Subject: Keyless drill chuck for bench drill presses

Hello,

We supply bench drill presses to repair shops and schools. Chuck keys get lost, or are left in and thrown across the room. We want a keyless drill chuck on its own shank for plain round drills from 1 to 13 mm. We would take 5,000 a year and can pay about 60 euros each, complete.

The shank goes into a Morse 2 spindle with a tang slot (ISO 296: 17.780 mm at the gauge plane, taper 1:20.020). The chuck must also come off that shank and fit the JT33 noses our customers already own (15.850 to 14.237 mm over 25.4 mm).

The hardest job is a 13 mm drill in mild steel: 12 N m and 2,500 N of feed. The drill must not spin in the chuck, though a user gives it only about 3 N m by hand. It should open by hand afterwards; a simple hand tool is acceptable if it sticks. Small drills run at up to 3,000 rpm. Run-out on a test pin should stay within 0.15 mm.

Our guard leaves room for 50 mm across. At any setting the chuck may reach 130 mm below the spindle's gauge plane, because the presses are short. Chuck and shank together must weigh no more than 1.2 kg, or the return spring won't lift the quill.

Chips and cutting oil get everywhere, and the workshops are damp. A repairer must be able to open the chuck, clean it and change worn gripping parts.

The maker is a toolholder machining shop. It has no budget for forging dies or moulds, and one fitter assembles at a bench.

Regards,
Purchasing

# The design

**Three newton metres against twelve**

The brief gives me 3 N m from the hand and 12 N m from the cut. I start with three jaws pushed along a cone by a screw. If the hand's torque reaches the screw well, the jaws press with about 7 kN in all. With a friction of 0.1 on a 13 mm shank that holds 0.1 × 7,150 N × 6.5 mm = 4.6 N m. That isn't enough, so the cut itself has to tighten the chuck.

One layout puts threads on the backs of the jaws and a nut ring round them. It is short and has few pieces, but the jaws turn with the body and the cutting torque never reaches the nut. It loses. I let the jaws turn with an outer sleeve and put a screw between sleeve and body. The machine drives the body, the cut holds back drill, jaws and sleeve, and the screw advances. Seen from the tips, closing is clockwise, so the screw has to be left-hand to come forward.

The screw is Tr10 x 2. Its helix angle is atan(2 / (π × 9)) = 4°, under a friction angle of about 6°, so the grip stays set without a ratchet. Two starts would halve the 8.6 turns from open to closed, but at 8° the screw would run back.

The thrust has to return from sleeve to body through something that turns. A plain thrust face at 13.5 mm radius with friction 0.1 costs 1.35 mm of effective arm, on top of the screw's 4.5 × tan 10° = 0.79 mm. The 13 mm drill would then need 2.14 N mm of torque for each newton of thrust, while its shank can carry only 1.33. It would slip. Balls, at a friction of about 0.005, cut the total to 0.86 mm. Thrust is then 3,000 / 0.86 = 3,500 N by hand and 12,000 / 0.86 = 14 kN at the full cut.

A standard thrust bearing for a 25 mm shaft is 42 mm across. With the shell's 5.8 mm wall round it that makes 53.6 mm, too wide for the guard. I lay 21 loose 4 mm balls, all that the circle holds, between races ground into the body and the shell. This also saves buying a bearing, which helps the price.

**How steep a cone**

The jaws must close by 12.5 mm on the diameter. At 10° a side that takes 35.5 mm of stroke, and the tips would reach 132 mm below the gauge plane. At 30° the stroke is short, but a 13 mm shank carries only 0.1 × 6.5 / tan 36° = 0.89 N mm per newton of thrust, hardly above the 0.86 that the screw needs. At 20° it carries 1.33, and the stroke is 17.2 mm. I take 20°.

The gripping land of each jaw is 1.5 mm wide between flanks at 120°. The flanks meet at 0.87 mm, which stops the travel. The jaws are 28 mm long, in 100Cr6, milled from flat bar, hardened and ground. A plating shop then coats their lands with diamond grit in nickel, for small drills with oil on the shank. The lands are ground lower by the coating's thickness, so the sizes here hold over the grit. The back has an 8 mm radius, tighter than the cone, so its edges don't dig in.

I could cut the jaw slots into the hood, but the cone would be broken and hard to grind. A separate jaw guide carries the slots instead. Ledges in it run under wings on the jaws with 0.03 mm of play; they keep the jaws parallel and spread them on opening. The guide's cone is ground to match its own hood and shell, leaving 0.03 mm of end play so that the slots aren't squeezed.

The spindle holds the jaws by T-heads in three radial T-slots. Its thinnest section is the 7.4 mm run-out groove. With the feed on top of the jaws' thrust it sees 16,500 / 43 = 384 MPa of compression, about 450 MPa with torsion added. That suits hardened 42CrMo4, which yields at 750 MPa or more in this size. With the jaws closed, 10.8 mm of stem still lies in the nut.

**A sleeve that opens for repair**

Shell and hood meet on an M39 x 1.5 thread and a ground 39.4 mm register. Tightened with 100 N m, the joint carries 15 to 19 kN depending on friction, against a 14 kN thrust. A 3 mm dowel in the guide lies in a notch of the shell, so the hand's turn reaches the jaws.

The outside comes to 44 mm over the knurl. Moving the whole outline out to 50 mm would add about 420 mm² × 87 mm of steel, 0.29 kg, and break the mass limit.

A knurled collar at the rear is the other hand's grip. Its lip covers 1.8 mm of the shell's end, against chips. An M5 x 10 set screw stands in a pocket of the body and lies below the knurl's tips. The shell has two opposite holes for a pin spanner; the second balances the first. The collar has two as well, because a hand can't hold it against a spanner, and two pin spanners go in the box.

Between the spanners I count on 12 N m, the torque of the full cut. At a radius of 11 mm the set screw then takes 12,000 / 11 = 1,090 N from the side. In a pocket 1.2 mm deep only 0.3 mm of its full width would bear, beyond the chamfer of its point. The pocket is 1.7 mm deep, so 0.8 mm bears, at 1,090 / (5 × 0.8) = about 270 MPa. A screw of 45 HRC carries that, and so does the pocket's wall, as the body's core yields at about 590 MPa. The wall left under the pocket is 2.2 mm.

**Making it from bar**

Without dies or moulds, every round piece is turned from bar. Body, shell, hood and guide are 16MnCr5, case-hardened where they roll or rub; the nut, shell and hood threads are kept out of the case. Run-out decides the grinding. The body's socket, journal, race and flange are ground in one holding, and so are the shell's bores, race, register and shoulder, and the hood's register, inner cone and rear face. Each needs a relief where the tool or wheel runs out. The hood is knurled while solid, because the wall under the knurl is later only 1.75 mm at the thread reliefs. The collar carries only the torque of a hand or a spanner, so it is C45, unhardened.

The arbor is 42CrMo4, hardened, with both tapers ground between centres. Driven 0.2 mm past its gauge plane, the JT33 is 0.013 mm tight. That gives about 51 MPa and, at a friction of 0.12, holds some 55 N m. A 3.9 mm gap between arbor shoulder and body takes a forked wedge.

**At the bench**

The fitter presses the dowel into the guide and screws the spindle into the body. Grease holds the balls in the shell while the body enters from the front. The guide follows, its pin in the notch, and the jaws slide in from the side. The hood is screwed on, then the collar is fitted. Last, with the jaws open and the spindle's head standing on a bar, the arbor is driven in, so the balls take none of the blow.

**Against the brief**

- Range: met. It opens to 13.4 mm, 13.25 with the jaws hanging in their play, and closes to 0.88.
- Morse 2 and JT33: met, 17.780 mm at the gauge plane and 1:20.020, with a 6.2 mm tang; 15.850 to 14.237 mm over 25.4 mm.
- Width: met, 44 mm of 50. Reach: met, 114 mm of 130 closed, the worst setting. Mass: met, about 0.97 kg of 1.2.
- 12 N m from a 3 N m hand: with the drill standing on the spindle, it holds by calculation if shank friction stays above about 0.08; to be tested. So is the ball contact, estimated at 3,550 MPa.
- Smaller drills: with oil on the shank, one of 8 mm holds by calculation if the coated lands keep a friction above 4.5 / (7.15 × 4) = about 0.16; to be tested.
- 2,500 N of feed: it passes from the spindle through the nut and seats both tapers harder; to be tested with the torque.
- Opening: about 3 N m after the full cut by calculation, all that a hand gives; to be tested. If the sleeve sticks, the two pin spanners turn the shell against the collar.
- Run-out and 3,000 rpm: to be tested.
- Chips and damp: nothing seals. The close fits and the lip keep chips out of the balls; the outside needs oil. To be tested.
- Repair: met. The hood unscrews with a split clamp while a second one holds the shell's band, and goes back with 100 N m. The jaws change as a set, but a guide must stay with its own hood and shell.
- Price and volume: not costed. The cost against 60 euros, and the one fitter's time for 5,000 a year, have to be worked out before release. Bar stock, races without a bought bearing and a soft collar keep the cost down; the jaws' coating and the two spanners add to it.

Three weak spots remain. All three stay open; the first hangs on a test. Below about 5 to 10 mm, depending on friction and feed, the cut no longer tightens the grip, and the hand's torque must do. Oiled, on bare steel at a friction of 0.1, an 8 mm shank would hold 0.1 × 7,150 N × 4 mm = 2.9 N m, but its drill takes about 12 × (8 / 13)² = 4.5 N m. That is why the jaws' lands carry diamond grit: at a friction of 0.2 the same shank holds 0.2 × 7,150 N × 4 mm = 5.7 N m. That friction has to be tested on oiled shanks. Running in reverse can loosen it: the buyer must be asked whether the presses ever do, and if so the sleeve needs a lock. At the lowest preload the hood joint has only 1 kN in hand: its tightening torque must go up, or its friction be measured and held.

design.py (build123d, millimetres) builds the pieces and their assembly, and ends with product, the parts list, where each made piece names the folder of its shop programs. Its other words: bodies: what moves as one, the first standing still; joins: how the copies of a body hold; joints: a tree, each at 0 in the pose drawn; stops: copies that meet at the end of a range; loops: pins that close a linkage; couples: gears, screws, belts and cables; order: each copy with the way it comes from, and how far; show: about six seconds of the product at work; stands: false if it is held, hung or bolted down; mounted: what a wall, door or bench holds; along: threaded on before the wire is fixed; part_of: the larger machine; yearly: how many are made in a year; spec: the ratings, loads, sizes and flows of such a product; lead: screwed in along its way.

FILE: design.py
"""Keyless self-tightening drill chuck, 1 to 13 mm, JT33, on an MT2 arbor.

Each piece is built along +z, from its rear face toward the jaws.
Names that end in _AT are stations along the chuck, counted from the body's rear face.
"""

from math import cos, pi, radians, sin, tan

from build123d import *


EDGE, ROOT_R = 0.4, 0.5  # broken edges, and radii at shoulders

# Arbor: MT2 shank with tang (ISO 296) and JT33 nose (ISO 239)
MT2_GAUGE_D, MT2_TAPER, MT2_GAUGE_Z, MT2_L = 17.78, 1 / 20.02, 75, 80
TANG_D, TANG_T, TANG_L, TANG_FLAT_L, TANG_ROOT_R = 13.5, 6.2, 16, 10.9, 5  # its thickness lies within 6.3 h13
TANG_END_D, TANG_CROWN, TANG_END_R, MT2_START = 5, 0.7, 1.6, 16.6
JT33_BIG_D, JT33_SMALL_D, JT33_L = 15.85, 14.237, 25.4
ARBOR_L, ARBOR_CHAMFER, SHOULDER_CHAMFER = 109.5, 0.8, 0.2  # the shoulder stays flat for a forked wedge
ARBOR_NECK_D, ARBOR_NECK_L = 15, 2.5  # the wheel's run-out between the tapers
CENTRE_D, CENTRE_PILOT_D, CENTRE_PILOT_L = 3.35, 1.6, 3.4  # centre holes DIN 332 A 1.6
DRIVEN_IN = 0.2  # a mallet's tap past the gauge plane: the JT33 is 0.013 tight and holds 55 N m
JT33_GAUGE_Z = ARBOR_L - JT33_L

# Feed screw and its nut in the body: Tr10 x 2 left-hand, 7H/7e (ISO 2903, 2904), which locks itself and so keeps the grip
SCREW_D, LEAD, FLANK, STROKE, SCREW_CHAMFER = 10, 2, 15, 17.2, 1.3
SCREW_ROOT_D, SCREW_ROOT_W, SCREW_TURNS = 7.5, 0.65, 14
NUT_BORE_D, NUT_ROOT_D, NUT_ROOT_W, NUT_TURNS = 8, 10.5, 0.62, 9

# Bearing of the shell on the body: two plain journals and a ring of thrust balls
NECK_BORE_D, SHELL_BORE_D, RUNNING_PLAY, END_PLAY = 23, 31.2, 0.04, 0.1
BALL_D, BALLS, RACE_R, RACE_W = 4, 21, 2.1, 4.02

# Body
BODY_L, FLANGE_AT, FLANGE_END_AT, BOSS_D = 54.5, 35.5, 40.5, 20
JOURNAL_CHAMFER = 0.8  # leads the body through the ring of balls
SWELL = 0.01  # what the driven-in arbor adds to the journal
JOURNAL_D, FLANGE_D = NECK_BORE_D - RUNNING_PLAY - SWELL, SHELL_BORE_D - RUNNING_PLAY
SOCKET_RELIEF_D, SOCKET_RELIEF_W = 15.2, 2.5
STEM_ROOM_D, NUT_AT, NUT_THREAD_AT = 11, 41.5, BODY_L - (NUT_TURNS - 1) * LEAD
POCKET_D, POCKET_R = 5.2, 9.8  # the set screw's end stands in it and keeps the collar clear of the shell

# Diamond knurl on collar and hood (DIN 82 RGE 1.0): teeth round the piece, rows along it; pointed tips
KNURL_TEETH, KNURL_ROW, KNURL_DEPTH = 120, 1, 0.45

# Collar: its lip covers the shell's end
COLLAR_AT, COLLAR_D, COLLAR_L, COLLAR_CHAMFER = 4.8, 42.3, 13, 0.5
RECESS_D, RECESS_L = 39, 2.3
SET_SCREW_D, SET_SCREW_L, SET_SCREW_Z = 5, 10, 5.5  # fitted with thread-locking compound
COLLAR_SPANNER_ANGLES = (90, 270)  # holes for the second pin spanner, level with the set screw

# Shell: neck, bevel and band; its rear end lies under the collar's lip
SHELL_AT, SHELL_L = 16, 42.5
NECK_D, NECK_L, BEVEL_END, BAND_D, BAND_END = 38.3, 10.4, 12.8, 42.8, 27.5
SPANNER_D, SPANNER_DEPTH, SPANNER_MOUTH_D, SPANNER_Z = 6, 2.7, 7.4, 20.5
SPANNER_ANGLES = (0, 180)  # the second hole balances the first
THREAD_D, THREAD_PITCH, THREAD_RELIEF_W, THREAD_CHAMFER = 39, 1.5, 3.15, 1  # M39 x 1.5 for the hood
REGISTER_D, REGISTER_L, REGISTER_PLAY = 39.4, 4, 0.01  # ground seat that centres the hood
SHELL_RELIEF_D, NOTCH_W, NOTCH_L, NOTCH_ANGLE = 36.8, 3.1, 4.5, 75
SHELL_REGISTER_D, REGISTER_END = REGISTER_D - REGISTER_PLAY, BAND_END + REGISTER_L
SHELL_THREAD_Z = REGISTER_END + THREAD_RELIEF_W
RACE_Z = FLANGE_AT - RACE_W - SHELL_AT

# Hood: knurled barrel, plain band, ground cone and nose; screwed against the shell's shoulder with 100 N m
HOOD_AT, HOOD_L = SHELL_AT + BAND_END, 48.5
KNURL_D, KNURL_START, KNURL_END = 44, 1.2, 24.6
HOOD_BAND_D, HOOD_BAND_START, HOOD_BAND_END = 43, 25.1, 30.5
NOSE_D, NOSE_CHAMFER, MOUTH_D, MOUTH_L = 33.4, 1, 19, 0.5
CONE, CONE_NOSE_R = 20, 9  # the jaws' seat: degrees a side, radius in the nose's plane
HOOD_BORE_D, HOOD_THREAD_Z, HOOD_THREAD_END, HOOD_RELIEF_D = THREAD_D - THREAD_PITCH, 6, 15.5, 39.6
NOSE_AT = HOOD_AT + HOOD_L

# Spindle
STEM_L, RUNOUT_D, RUNOUT_W, RUNOUT_R = 28, SCREW_D - 2 * SCREW_CHAMFER, 3, 1.5
GUIDE_BORE_D, HEAD_PLAY = 21, 0.06  # the head runs in the jaw guide's bore
HEAD_D, HEAD_T, HEAD_CHAMFER = GUIDE_BORE_D - HEAD_PLAY, 9, 1
TEE_W, TEE_T, THROAT_W, LIP_T = 5.8, 2, 4, 1.5
TEE_SIDE_D, TEE_SIDE_Z, TEE_SIDE_FROM = 2.5, 0.8, 1  # round sides: no corner carries the thrust, and the floor is ground through the throat
SCREW_THREAD_Z = STEM_L - (SCREW_TURNS + 1) * LEAD
SPINDLE_AT, SPINDLE_L = BODY_L - STEM_L, STEM_L + HEAD_T

# Jaw guide
GUIDE_AT = FLANGE_END_AT + END_PLAY
CONE_PLAY = 0.02  # on the diameter: each guide's cone is ground to match its own hood and shell, which then can't squeeze the slots
GUIDE_D, GUIDE_L, TOOL_BORE_D = SHELL_BORE_D - REGISTER_PLAY, NOSE_AT - MOUTH_L - GUIDE_AT, 14
RIM_D, RIM_Z = 37, SHELL_AT + SHELL_L - GUIDE_AT
GUIDE_BORE_L, GUIDE_FLOOR_CHAMFER = 41, 1.5
SLOT_W, SLOT_L, SLOT_DEPTH, SLOT_CORNER_R = 6, 37.5, 13, 2  # along and under the cone, from its front edge
SLOT_RELIEF_W, SLOT_RELIEF_L = 6.2, 17.5  # the slot's rear end, where the wheel runs out
TRACK_W, TRACK_DEPTH, LEDGE_CHAMFER = 8.4, 2.1, 0.3
PIN_D, PIN_L, PIN_Z, PIN_TOP_R, PIN_ANGLE = 3, 6, RIM_Z - 2.5, 18, 60  # dowel pin, DIN 6325
PIN_HOLE_D = PIN_D - 0.02

# Jaws
JAWS, SIDE_PLAY, HOOK_PLAY, NECK_PLAY = 3, 0.1, 0.1, 0.2
WING_PLAY = 0.03  # ground wings on ground ledges keep the jaws parallel on a shank that is held short
OPEN_D = 13.4  # against the cone; 13.25 when the jaws hang in their play
JAW_L, JAW_H, HEEL_H, JAW_T, LAND_W, LEAD_IN = 28, 11.4, 10.2, SLOT_W - SIDE_PLAY, 1.5, 1
WING_W, WING_DEPTH, WING_ROOT_R, BACK_R = 8, TRACK_DEPTH - WING_PLAY, 0.3, 8
HOOK_T, GROOVE_W, JAW_NECK_T = TEE_T - HOOK_PLAY, 2.5, THROAT_W - NECK_PLAY
JAW_AT = BODY_L + HEAD_T - LIP_T - TEE_T
JAW_ANGLES = [k * 360 / JAWS for k in range(JAWS)]

SLOPE = tan(radians(CONE))
DRILL_POINT = tan(radians(20))  # rise of a 140 degree point
FROM_BASE = (Align.CENTER, Align.CENTER, Align.MIN)


def mt2_d(z):
    """Diameter of the Morse taper, z from the tang's end."""
    return MT2_GAUGE_D + (z - MT2_GAUGE_Z) * MT2_TAPER


def jt33_d(depth):
    """Diameter of the Jacobs taper, from its gauge plane toward the small end."""
    return JT33_BIG_D - (JT33_BIG_D - JT33_SMALL_D) * depth / JT33_L


def cone_d(at):
    """Diameter of the hood's inner cone, on which the jaws slide, at a station."""
    return 2 * (CONE_NOSE_R + (NOSE_AT - at) * SLOPE)


def cone_at(d):
    """The station at which that cone is d across."""
    return NOSE_AT - (d / 2 - CONE_NOSE_R) / SLOPE


CONE_END_D = cone_d(NOSE_AT - MOUTH_L)
JAW_TIP_H = (cone_d(JAW_AT + JAW_L) - OPEN_D) / 2


def track_plane(r, z):
    """Tangent to the cone at (r, z): x runs rearward along it, z stands out of it."""
    a = radians(CONE)
    return Plane(origin=(r, 0, z), x_dir=(sin(a), 0, -cos(a)), z_dir=(cos(a), 0, sin(a)))


def half_section(*points):
    """A turned piece's half section, through (diameter, z) points."""
    return Face(Wire.make_polygon([(d / 2, z) for d, z in points]))


def corners(sketch, *points):
    """A half section's vertices at (diameter, z) points."""
    return [sketch.vertices().sort_by_distance((d / 2, z))[0] for d, z in points]


def screw_groove(root_d, root_w, mouth_d, start, turns):
    """The turns of a left-hand trapezoidal groove whose middle crosses +x at z = start."""
    mouth_w = root_w + abs(mouth_d - root_d) * tan(radians(FLANK))
    with BuildPart(mode=Mode.PRIVATE) as turn:
        with BuildLine() as path:
            Helix(LEAD, LEAD, root_d / 2, lefthand=True)
        with BuildSketch(Plane.XZ):
            Polygon((root_d / 2, -root_w / 2), (mouth_d / 2, -mouth_w / 2), (mouth_d / 2, mouth_w / 2), (root_d / 2, root_w / 2), align=None)
        sweep(path=path.line, is_frenet=True)
    return [Pos(0, 0, start + k * LEAD) * turn.part for k in range(turns)]


def knurled_drum(d, length):
    """A drum of four-sided teeth, d over their tips, that runs a row past z = 0 and z = length."""
    rows = range(-1, round(length / KNURL_ROW) + 2)

    def node(i, row):
        """Tips and the crossings of the grooves alternate like the squares of a chessboard."""
        r, a = d / 2 - KNURL_DEPTH * ((i + row) % 2), i * pi / KNURL_TEETH
        return r * cos(a), r * sin(a), row * KNURL_ROW

    column = [Face(Wire.make_polygon([node(row % 2, row), node(row % 2 + side, row), node(row % 2, row + along)]))
              for row in rows for side in (1, -1) for along in (1, -1) if row + along in rows]
    flanks = [Rot(0, 0, k * 360 / KNURL_TEETH) * flank for k in range(KNURL_TEETH) for flank in column]
    ends = [Face(Wire.make_polygon([node(i, row) for i in range(2 * KNURL_TEETH)])) for row in (rows[0], rows[-1])]
    return Solid(Shell(flanks + ends))


def make_arbor():
    neck_end = MT2_L + ARBOR_NECK_L
    centre_hole = [(0, CENTRE_PILOT_L + CENTRE_PILOT_D / 2 * DRILL_POINT), (CENTRE_PILOT_D, CENTRE_PILOT_L),
                   (CENTRE_PILOT_D, (CENTRE_D - CENTRE_PILOT_D) / 2 / tan(radians(30))), (CENTRE_D, 0)]
    with BuildPart() as arbor:
        with BuildSketch(Plane.XZ) as half:
            add(half_section(*centre_hole, (TANG_END_D, 0), (TANG_D, TANG_CROWN), (TANG_D, TANG_L),
                             (mt2_d(MT2_START), MT2_START), (mt2_d(MT2_L), MT2_L), (ARBOR_NECK_D, MT2_L), (ARBOR_NECK_D, neck_end),
                             (jt33_d(neck_end - JT33_GAUGE_Z), neck_end), (JT33_SMALL_D, ARBOR_L),
                             *[(d, ARBOR_L - z) for d, z in reversed(centre_hole)]))
            fillet(corners(half, (TANG_D, TANG_CROWN)), TANG_END_R)
            chamfer(corners(half, (mt2_d(MT2_L), MT2_L)), SHOULDER_CHAMFER)
            chamfer(corners(half, (JT33_SMALL_D, ARBOR_L)), ARBOR_CHAMFER)
        revolve(axis=Axis.Z)
        with BuildSketch(Plane.XZ):  # the tang's flats, which run out at the shoulder
            with GridLocations(TANG_T + 2 * TANG_ROOT_R, 0, 2, 1):
                SlotCenterToCenter(2 * TANG_FLAT_L, 2 * TANG_ROOT_R, rotation=90)
        extrude(amount=TANG_D, both=True, mode=Mode.SUBTRACT)
    return arbor.part


def make_body():
    socket_end = JT33_L + SOCKET_RELIEF_W
    room_end = NUT_AT - (STEM_ROOM_D - NUT_BORE_D) / 2 * DRILL_POINT
    with BuildPart() as body:
        with BuildSketch(Plane.XZ) as half:
            add(half_section((JT33_BIG_D, 0), (JOURNAL_D, 0), (JOURNAL_D, FLANGE_AT), (FLANGE_D, FLANGE_AT), (FLANGE_D, FLANGE_END_AT),
                             (BOSS_D, FLANGE_END_AT), (BOSS_D, BODY_L), (NUT_BORE_D, BODY_L), (NUT_BORE_D, NUT_AT),
                             (STEM_ROOM_D, room_end), (STEM_ROOM_D, socket_end), (SOCKET_RELIEF_D, socket_end),
                             (SOCKET_RELIEF_D, JT33_L), (JT33_SMALL_D, JT33_L)))
            fillet(corners(half, (JOURNAL_D, FLANGE_AT)), RACE_R)
            fillet(corners(half, (BOSS_D, FLANGE_END_AT)), ROOT_R)
            chamfer(corners(half, (JT33_BIG_D, 0), (FLANGE_D, FLANGE_END_AT), (BOSS_D, BODY_L)), EDGE)
            chamfer(corners(half, (JOURNAL_D, 0)), JOURNAL_CHAMFER)
            chamfer(corners(half, (NUT_BORE_D, BODY_L)), SCREW_CHAMFER)
        revolve(axis=Axis.Z)
        with Locations(Location((POCKET_R, 0, COLLAR_AT + SET_SCREW_Z), (0, 90, 0))):
            Cylinder(POCKET_D / 2, SET_SCREW_L, align=FROM_BASE, mode=Mode.SUBTRACT)
        for turn in screw_groove(NUT_ROOT_D, NUT_ROOT_W, NUT_BORE_D - EDGE, NUT_THREAD_AT, NUT_TURNS):
            add(turn, mode=Mode.SUBTRACT)
    return body.part


def make_collar():
    floor, over = COLLAR_L - RECESS_L, COLLAR_D + 2 * EDGE  # the blank stands clear of the knurl's tips
    with BuildPart() as collar:
        with BuildSketch(Plane.XZ) as half:
            add(half_section((NECK_BORE_D, 0), (over, 0), (over, COLLAR_L), (RECESS_D, COLLAR_L), (RECESS_D, floor), (NECK_BORE_D, floor)))
            chamfer(corners(half, (over, 0), (over, COLLAR_L)), COLLAR_CHAMFER + EDGE)
            chamfer(corners(half, (NECK_BORE_D, 0), (NECK_BORE_D, floor)), EDGE)
            fillet(corners(half, (RECESS_D, floor)), ROOT_R)
        revolve(axis=Axis.Z)
        with Locations(Location((0, 0, SET_SCREW_Z), (0, 90, 0))):
            Cylinder(SET_SCREW_D / 2, COLLAR_D, align=FROM_BASE, mode=Mode.SUBTRACT)
        for angle in COLLAR_SPANNER_ANGLES:
            with Locations(Rot(0, 0, angle) * Location((COLLAR_D / 2 - SPANNER_DEPTH, 0, SET_SCREW_Z), (0, 90, 0))):
                Cylinder(SPANNER_D / 2, COLLAR_D, align=FROM_BASE, mode=Mode.SUBTRACT)
        add(knurled_drum(COLLAR_D, COLLAR_L), mode=Mode.INTERSECT)
    return collar.part


def make_shell():
    floor, sink = BAND_D / 2 - SPANNER_DEPTH, (SPANNER_MOUTH_D - SPANNER_D) / 2
    with BuildPart() as shell:
        with BuildSketch(Plane.XZ) as half:
            add(half_section((NECK_BORE_D, 0), (NECK_D, 0), (NECK_D, NECK_L), (BAND_D, BEVEL_END), (BAND_D, BAND_END),
                             (SHELL_REGISTER_D, BAND_END), (SHELL_REGISTER_D, REGISTER_END), (SHELL_RELIEF_D, REGISTER_END),
                             (SHELL_RELIEF_D, SHELL_THREAD_Z), (THREAD_D, SHELL_THREAD_Z), (THREAD_D, SHELL_L),
                             (SHELL_BORE_D, SHELL_L), (SHELL_BORE_D, RACE_Z), (NECK_BORE_D, RACE_Z)))
            fillet(corners(half, (SHELL_BORE_D, RACE_Z)), RACE_R)
            fillet(corners(half, (SHELL_REGISTER_D, BAND_END)), EDGE)
            chamfer(corners(half, (NECK_BORE_D, 0), (NECK_D, 0)), EDGE)
            chamfer(corners(half, (SHELL_BORE_D, SHELL_L)), ROOT_R)
            chamfer(corners(half, (THREAD_D, SHELL_L)), THREAD_CHAMFER)
        revolve(axis=Axis.Z)
        for angle in SPANNER_ANGLES:  # countersunk blind holes for a pin spanner
            radial = Plane.XY.offset(SPANNER_Z).rotated((0, 0, angle))
            with BuildSketch(radial):
                Polygon((floor - SPANNER_D / 2 * DRILL_POINT, 0), (floor, SPANNER_D / 2), (BAND_D / 2 - sink, SPANNER_D / 2),
                        (BAND_D / 2, SPANNER_MOUTH_D / 2), (BAND_D / 2, 0), align=None)
            revolve(axis=Axis(radial.origin, radial.x_dir), mode=Mode.SUBTRACT)
        with BuildSketch(Plane.XY.offset(SHELL_L)):  # the drive pin's notch
            with PolarLocations(SHELL_BORE_D / 2, 1, NOTCH_ANGLE):
                Rectangle(THREAD_D / 2, NOTCH_W)
        extrude(amount=-NOTCH_L, mode=Mode.SUBTRACT)
    return shell.part


def make_hood():
    relief_end, mouth = HOOD_THREAD_END + THREAD_RELIEF_W, HOOD_L - MOUTH_L
    with BuildPart() as hood:
        Cylinder(HOOD_BAND_D / 2, HOOD_L, align=FROM_BASE)
        add(knurled_drum(KNURL_D, HOOD_BAND_START))
        with BuildSketch(Plane.XZ) as half:  # the outline, whose chamfers run on past the knurl's tips
            add(half_section((REGISTER_D, 0), (BAND_D, 0), (2 * KNURL_D - BAND_D, 2 * KNURL_START),
                             (2 * KNURL_D - HOOD_BAND_D, 2 * KNURL_END - HOOD_BAND_START),
                             (HOOD_BAND_D, HOOD_BAND_START), (HOOD_BAND_D, HOOD_BAND_END),
                             (NOSE_D, HOOD_L - NOSE_CHAMFER), (NOSE_D - 2 * NOSE_CHAMFER, HOOD_L), (MOUTH_D, HOOD_L),
                             (CONE_END_D, mouth), (HOOD_BORE_D, cone_at(HOOD_BORE_D) - HOOD_AT), (HOOD_BORE_D, relief_end),
                             (HOOD_RELIEF_D, relief_end), (HOOD_RELIEF_D, HOOD_THREAD_END), (THREAD_D, HOOD_THREAD_END),
                             (THREAD_D, HOOD_THREAD_Z), (HOOD_RELIEF_D, HOOD_THREAD_Z), (HOOD_RELIEF_D, REGISTER_L), (REGISTER_D, REGISTER_L)))
            chamfer(corners(half, (REGISTER_D, 0)), ROOT_R)
        revolve(axis=Axis.Z, mode=Mode.INTERSECT)
    return hood.part


def make_spindle():
    thread_end, lip = STEM_L - RUNOUT_W, SPINDLE_L - LIP_T
    with BuildPart() as spindle:
        with BuildSketch(Plane.XZ) as half:
            add(half_section((0, 0), (SCREW_D, 0), (SCREW_D, thread_end - SCREW_CHAMFER), (RUNOUT_D, thread_end),
                             (RUNOUT_D, STEM_L), (HEAD_D, STEM_L), (HEAD_D, SPINDLE_L), (0, SPINDLE_L)))
            fillet(corners(half, (RUNOUT_D, thread_end), (RUNOUT_D, STEM_L)), RUNOUT_R)
            chamfer(corners(half, (SCREW_D, 0)), SCREW_CHAMFER)
            chamfer(corners(half, (HEAD_D, STEM_L)), EDGE)
            chamfer(corners(half, (HEAD_D, SPINDLE_L)), HEAD_CHAMFER)
        revolve(axis=Axis.Z)
        for turn in screw_groove(SCREW_ROOT_D, SCREW_ROOT_W, SCREW_D + EDGE, SCREW_THREAD_Z, SCREW_TURNS):
            add(turn, mode=Mode.SUBTRACT)
        for width, height in ((THROAT_W, LIP_T), (TEE_W, -TEE_T)):  # three T-slots that meet at the axis
            with BuildSketch(Plane.XY.offset(lip)):
                with PolarLocations(HEAD_D / 2, JAWS):
                    Rectangle(HEAD_D, width)
            extrude(amount=height, mode=Mode.SUBTRACT)
        for angle in JAW_ANGLES:
            with BuildSketch(Plane.YZ.rotated((0, 0, angle)).offset(TEE_SIDE_FROM)):
                with Locations((0, lip - TEE_T + TEE_SIDE_Z)), GridLocations(TEE_W, 0, 2, 1):
                    Circle(TEE_SIDE_D / 2)
            extrude(amount=HEAD_D / 2, mode=Mode.SUBTRACT)
    return spindle.part


def make_jaw_guide():
    with BuildPart() as guide:
        with BuildSketch(Plane.XZ) as half:
            add(half_section((GUIDE_BORE_D, 0), (GUIDE_D, 0), (GUIDE_D, RIM_Z), (RIM_D, RIM_Z),
                             (RIM_D, cone_at(RIM_D + CONE_PLAY) - GUIDE_AT), (CONE_END_D - CONE_PLAY, GUIDE_L), (TOOL_BORE_D, GUIDE_L),
                             (TOOL_BORE_D, GUIDE_BORE_L), (GUIDE_BORE_D, GUIDE_BORE_L)))
            chamfer(corners(half, (GUIDE_BORE_D, GUIDE_BORE_L)), GUIDE_FLOOR_CHAMFER)
            chamfer(corners(half, (GUIDE_BORE_D, 0), (GUIDE_D, 0), (TOOL_BORE_D, GUIDE_L)), EDGE)
            fillet(corners(half, (GUIDE_D, RIM_Z)), ROOT_R)
        revolve(axis=Axis.Z)
        for angle in JAW_ANGLES:
            track = Plane(Rot(0, 0, angle) * track_plane(CONE_END_D / 2, GUIDE_L).location)
            with BuildSketch(track.offset(-SLOT_DEPTH)):
                Rectangle(2 * SLOT_L - SLOT_RELIEF_L, SLOT_W)
                with Locations((SLOT_L - SLOT_RELIEF_L / 2, 0)):
                    RectangleRounded(SLOT_RELIEF_L, SLOT_RELIEF_W, SLOT_CORNER_R)
            extrude(amount=2 * SLOT_DEPTH, mode=Mode.SUBTRACT)
            with BuildSketch(track.offset(-TRACK_DEPTH)):  # the ledges under the jaw's wings
                Rectangle(2 * SLOT_L, TRACK_W)
            extrude(amount=2 * TRACK_DEPTH, mode=Mode.SUBTRACT)
            with BuildSketch(track.offset(-TRACK_DEPTH)):  # their edges clear the wings' roots
                Rectangle(2 * SLOT_L, SLOT_W + 2 * LEDGE_CHAMFER)
            extrude(amount=-2 * LEDGE_CHAMFER, taper=45, mode=Mode.SUBTRACT)
        with Locations(Rot(0, 0, PIN_ANGLE) * Location((0, 0, PIN_Z), (0, 90, 0))):
            Cylinder(PIN_HOLE_D / 2, RIM_D, align=FROM_BASE, mode=Mode.SUBTRACT)
    return guide.part


def make_jaw():
    """x runs outward from the gripping land."""
    flank = (WING_W - LAND_W) / 2 * tan(radians(30))
    back = track_plane(JAW_TIP_H, JAW_L)
    with BuildPart() as jaw:
        with BuildSketch():  # the land between two flanks at 120 degrees
            Polygon((0, -LAND_W / 2), (flank, -WING_W / 2), (JAW_H, -WING_W / 2), (JAW_H, WING_W / 2), (flank, WING_W / 2), (0, LAND_W / 2), align=None)
        extrude(amount=JAW_L)
        with BuildSketch(Plane(back.origin, x_dir=back.z_dir, z_dir=back.x_dir)) as section:  # the back, rounder than the cone, and its wings
            with Locations((-BACK_R, 0)):
                Circle(BACK_R)
            with Locations((-WING_DEPTH, 0)):
                Rectangle(2 * JAW_H, 2 * BACK_R, align=(Align.MAX, Align.CENTER), mode=Mode.SUBTRACT)
                Rectangle(2 * JAW_H, JAW_T, align=(Align.MAX, Align.CENTER))
            fillet(section.vertices().sort_by_distance((-WING_DEPTH, 0))[:2], WING_ROOT_R)
        extrude(amount=2 * JAW_L, both=True, mode=Mode.INTERSECT)
        with BuildSketch(Plane.YZ):  # the grooves that leave a T-head
            with Locations((0, HOOK_T + GROOVE_W / 2)), GridLocations(JAW_NECK_T + WING_W, 0, 2, 1):
                Rectangle(WING_W, GROOVE_W)
        extrude(amount=JAW_H, mode=Mode.SUBTRACT)
        with BuildSketch(Plane.XZ):  # the lead-in for a shank, and the heel that ends the wings
            Polygon((0, JAW_L - LEAD_IN), (LEAD_IN, JAW_L), (0, JAW_L), align=None)
            Polygon((HEEL_H, 0), (JAW_H, 0), (JAW_H, HOOK_T + GROOVE_W), align=None)
        extrude(amount=WING_W, both=True, mode=Mode.SUBTRACT)
    return jaw.part


def make_ball():
    with BuildPart() as ball:
        Sphere(BALL_D / 2)
    return ball.part


def make_drive_pin():
    lead_l = 0.5
    with BuildPart() as pin:
        with Locations((0, 0, lead_l)):
            Cylinder(PIN_D / 2, PIN_L - lead_l, align=FROM_BASE)
        fillet(pin.edges().sort_by(Axis.Z)[-1], 0.08 * PIN_D)
        Cone(PIN_D / 2 - lead_l * tan(radians(15)), PIN_D / 2, lead_l, align=FROM_BASE)
    return pin.part


def make_set_screw():
    point_chamfer, key, socket_depth = 0.6, 2.5, 3
    with BuildPart() as screw:
        Cylinder(SET_SCREW_D / 2, SET_SCREW_L, align=(Align.CENTER, Align.CENTER, Align.MAX))
        chamfer(screw.edges().sort_by(Axis.Z)[0], point_chamfer)
        with BuildSketch():
            RegularPolygon(key / 2, 6, major_radius=False)
        extrude(amount=-socket_depth, mode=Mode.SUBTRACT)
    return screw.part


# The chuck lies along +x with its jaws open. A roll is in degrees about its axis, from straight up.
TANG_ROLL, JAW_ROLL = 33, NOTCH_ANGLE - PIN_ANGLE
BODY_ROLL = JAW_ROLL + 180  # half a turn lays the screw's crests in the nut's grooves
BALL_CIRCLE_R = (JOURNAL_D + SHELL_BORE_D) / 4
CLOSED = 360 * STROKE / LEAD
FRONT, REAR = [1, 0, 0], [-1, 0, 0]


def place(at, roll=0):
    return Location(Plane(origin=(at, 0, KNURL_D / 2), x_dir=(0, 0, 1), z_dir=FRONT)) * Rot(0, 0, roll)


def point(at, r=0, roll=0):
    return list((place(at, roll) * Pos(r, 0, 0)).position)


def way(roll, forward=0, outward=1):
    return [forward, -outward * sin(radians(roll)), outward * cos(radians(roll))]


if __name__ == "__main__":
    ball, jaw = make_ball(), make_jaw()
    assembly = Compound(children=[
        place(DRIVEN_IN - JT33_GAUGE_Z, TANG_ROLL) * make_arbor(),  # Arbor-1
        place(0, BODY_ROLL) * make_body(),  # Body-1
        place(COLLAR_AT, BODY_ROLL) * make_collar(),  # Collar-1
        place(COLLAR_AT + SET_SCREW_Z, BODY_ROLL) * Location((POCKET_R + SET_SCREW_L, 0, 0), (0, 90, 0)) * make_set_screw(),  # Set screw-1
        place(SHELL_AT) * make_shell(),  # Shell-1
        *[place(FLANGE_AT - RACE_W / 2, k * 360 / BALLS) * Pos(BALL_CIRCLE_R, 0, 0) * ball for k in range(BALLS)],  # Ball
        place(SPINDLE_AT, JAW_ROLL) * make_spindle(),  # Spindle-1
        place(GUIDE_AT, JAW_ROLL) * make_jaw_guide(),  # Jaw guide-1
        place(GUIDE_AT + PIN_Z, NOTCH_ANGLE) * Location((PIN_TOP_R - PIN_L, 0, 0), (0, 90, 0)) * make_drive_pin(),  # Drive pin-1
        *[place(JAW_AT, JAW_ROLL + angle) * Pos(OPEN_D / 2, 0, 0) * jaw for angle in JAW_ANGLES],  # Jaw
        place(HOOD_AT) * make_hood(),  # Hood-1
    ])

balls = [f"Ball-{k + 1}" for k in range(BALLS)]
jaws = {k + 1: JAW_ROLL + angle for k, angle in enumerate(JAW_ANGLES)}

product = {
    "name": "Keyless drill chuck, 1-13 mm, JT33, on an MT2 arbor",
    "yearly": 5000,
    "pieces": {
        "Arbor": {"folder": "arbor", "material": "alloy steel 42CrMo4", "finish": "ground steel"},  # tang and shoulder stay dark from the quench
        "Body": {"folder": "body", "material": "case-hardening steel 16MnCr5", "finish": "ground steel"},
        "Collar": {"folder": "collar", "material": "steel C45", "finish": "blackened steel"},
        "Shell": {"folder": "shell", "material": "case-hardening steel 16MnCr5", "finish": "blackened steel",
                  "threads": [{"male": True, "d": THREAD_D, "pitch": THREAD_PITCH, "from": [0, 0, SHELL_THREAD_Z], "to": [0, 0, SHELL_L]}]},
        "Hood": {"folder": "hood", "material": "case-hardening steel 16MnCr5", "finish": "blackened steel",  # cone and nose are ground bright
                 "threads": [{"male": False, "d": THREAD_D, "pitch": THREAD_PITCH, "from": [0, 0, HOOD_THREAD_Z], "to": [0, 0, HOOD_THREAD_END]}]},
        "Spindle": {"folder": "spindle", "material": "alloy steel 42CrMo4", "finish": "steel"},
        "Jaw guide": {"folder": "jaw_guide", "material": "case-hardening steel 16MnCr5", "finish": "blackened steel"},
        "Jaw": {"folder": "jaw", "material": "bearing steel 100Cr6", "finish": "ground steel"},  # the gripping lands are coated with diamond grit in nickel
        "Ball": {"bought": f"BALL {BALL_D}"},
        "Drive pin": {"bought": f"hardened dowel pin {PIN_D} m6 x {PIN_L}, steel, DIN 6325", "material": "hardened steel, 60 HRC", "finish": "ground steel", "grams": 0.33},
        "Set screw": {"bought": f"ISO4026 M{SET_SCREW_D}x{SET_SCREW_L}", "finish": "blackened steel"},
    },
    "bodies": {
        "mount": ["Arbor-1", "Body-1", "Collar-1", "Set screw-1"],
        "sleeve": ["Shell-1", "Hood-1", "Jaw guide-1", "Drive pin-1", *balls],  # the balls roll round at about half its speed
        "spindle": ["Spindle-1"],
        **{f"jaw {n}": [f"Jaw-{n}"] for n in jaws},
    },
    "joins": [["Arbor-1", "Body-1", "press"],  # a self-holding taper, which a forked wedge parts again
              ["Drive pin-1", "Jaw guide-1", "press"]],
    "joints": [
        {"name": "tighten", "type": "hinge", "on": "mount", "moves": "sleeve", "at": point(FLANGE_AT), "axis": REAR, "range": [0, CLOSED]},
        {"name": "feed", "type": "slide", "on": "sleeve", "moves": "spindle", "at": point(BODY_L), "axis": FRONT, "range": [0, STROKE]},
        *[{"name": f"grip {n}", "type": "slide", "on": "sleeve", "moves": f"jaw {n}", "at": point(JAW_AT + JAW_L, OPEN_D / 2 + JAW_TIP_H, roll),
           "axis": way(roll, cos(radians(CONE)), -sin(radians(CONE))), "range": [0, STROKE / cos(radians(CONE))]} for n, roll in jaws.items()],
    ],
    "couples": [{"follows": "feed", "drive": "tighten", "ratio": LEAD / 360, "between": ["Spindle-1", "Body-1"], "left": True}],
    "loops": [{"between": ["spindle", f"jaw {n}"], "type": "slot", "at": point(JAW_AT + HOOK_T / 2, (OPEN_D + HEAD_D) / 4, roll),
               "axis": way(roll + 90), "along": way(roll)} for n, roll in jaws.items()],
    "stops": [{"joint": "feed", "at": 0, "between": ["Spindle-1", "Body-1"]},
              {"joint": "feed", "at": STROKE, "between": ["Jaw-1", "Jaw-2"]}],  # all three jaws meet
    "order": [
        {"group": "guide", "steps": [{"put": ["Jaw guide-1"]}, {"put": ["Drive pin-1"], "from": way(NOTCH_ANGLE), "travel": 12}]},
        {"group": "core", "steps": [{"put": ["Body-1"]}, {"put": ["Spindle-1"], "from": FRONT, "travel": 30, "lead": -LEAD, "at": point(0)}]},
        {"put": ["Shell-1"]},
        *[{"put": [name], "from": FRONT, "travel": 35} for name in balls],  # grease holds them in the race
        {"put": ["@core"], "from": FRONT, "travel": 65},
        {"put": ["@guide"], "from": FRONT, "travel": 30},
        *[{"put": [f"Jaw-{n}"], "from": way(roll), "travel": 20} for n, roll in jaws.items()],
        {"put": ["Hood-1"], "from": FRONT, "travel": 55},
        {"put": ["Collar-1"], "from": REAR, "travel": 25},
        {"put": ["Set screw-1"], "from": way(BODY_ROLL), "travel": 15},
        {"put": ["Arbor-1"], "from": REAR, "travel": 30},
    ],
    "show": [{"move": {"tighten": CLOSED}, "seconds": 3.5}, {"move": {"tighten": 0}, "seconds": 3}],
    "stands": False,
    "mounted": ["Arbor-1"],
    "part_of": "drill press",
    "spec": {
        "size": [176, 44, 44],
        "grams": 970,
        "mates": [["Arbor-1", "MT2 shank"], ["Arbor-1", "JT33 arbor"], ["Body-1", "JT33 chuck"]],
        "work": [{"drive": "tighten", "by": "hand", "out": "feed", "travel": STROKE, "newtons": 2500}],
        "loads": [{"joint": "tighten", "newton_metres": 12},  # a 13 mm drill in mild steel, which tightens the screw to a thrust of 14 kN
                  {"on": "Spindle-1", "newtons": 2500, "way": REAR, "at": point(BODY_L + HEAD_T)}],  # that drill's feed
    },
}
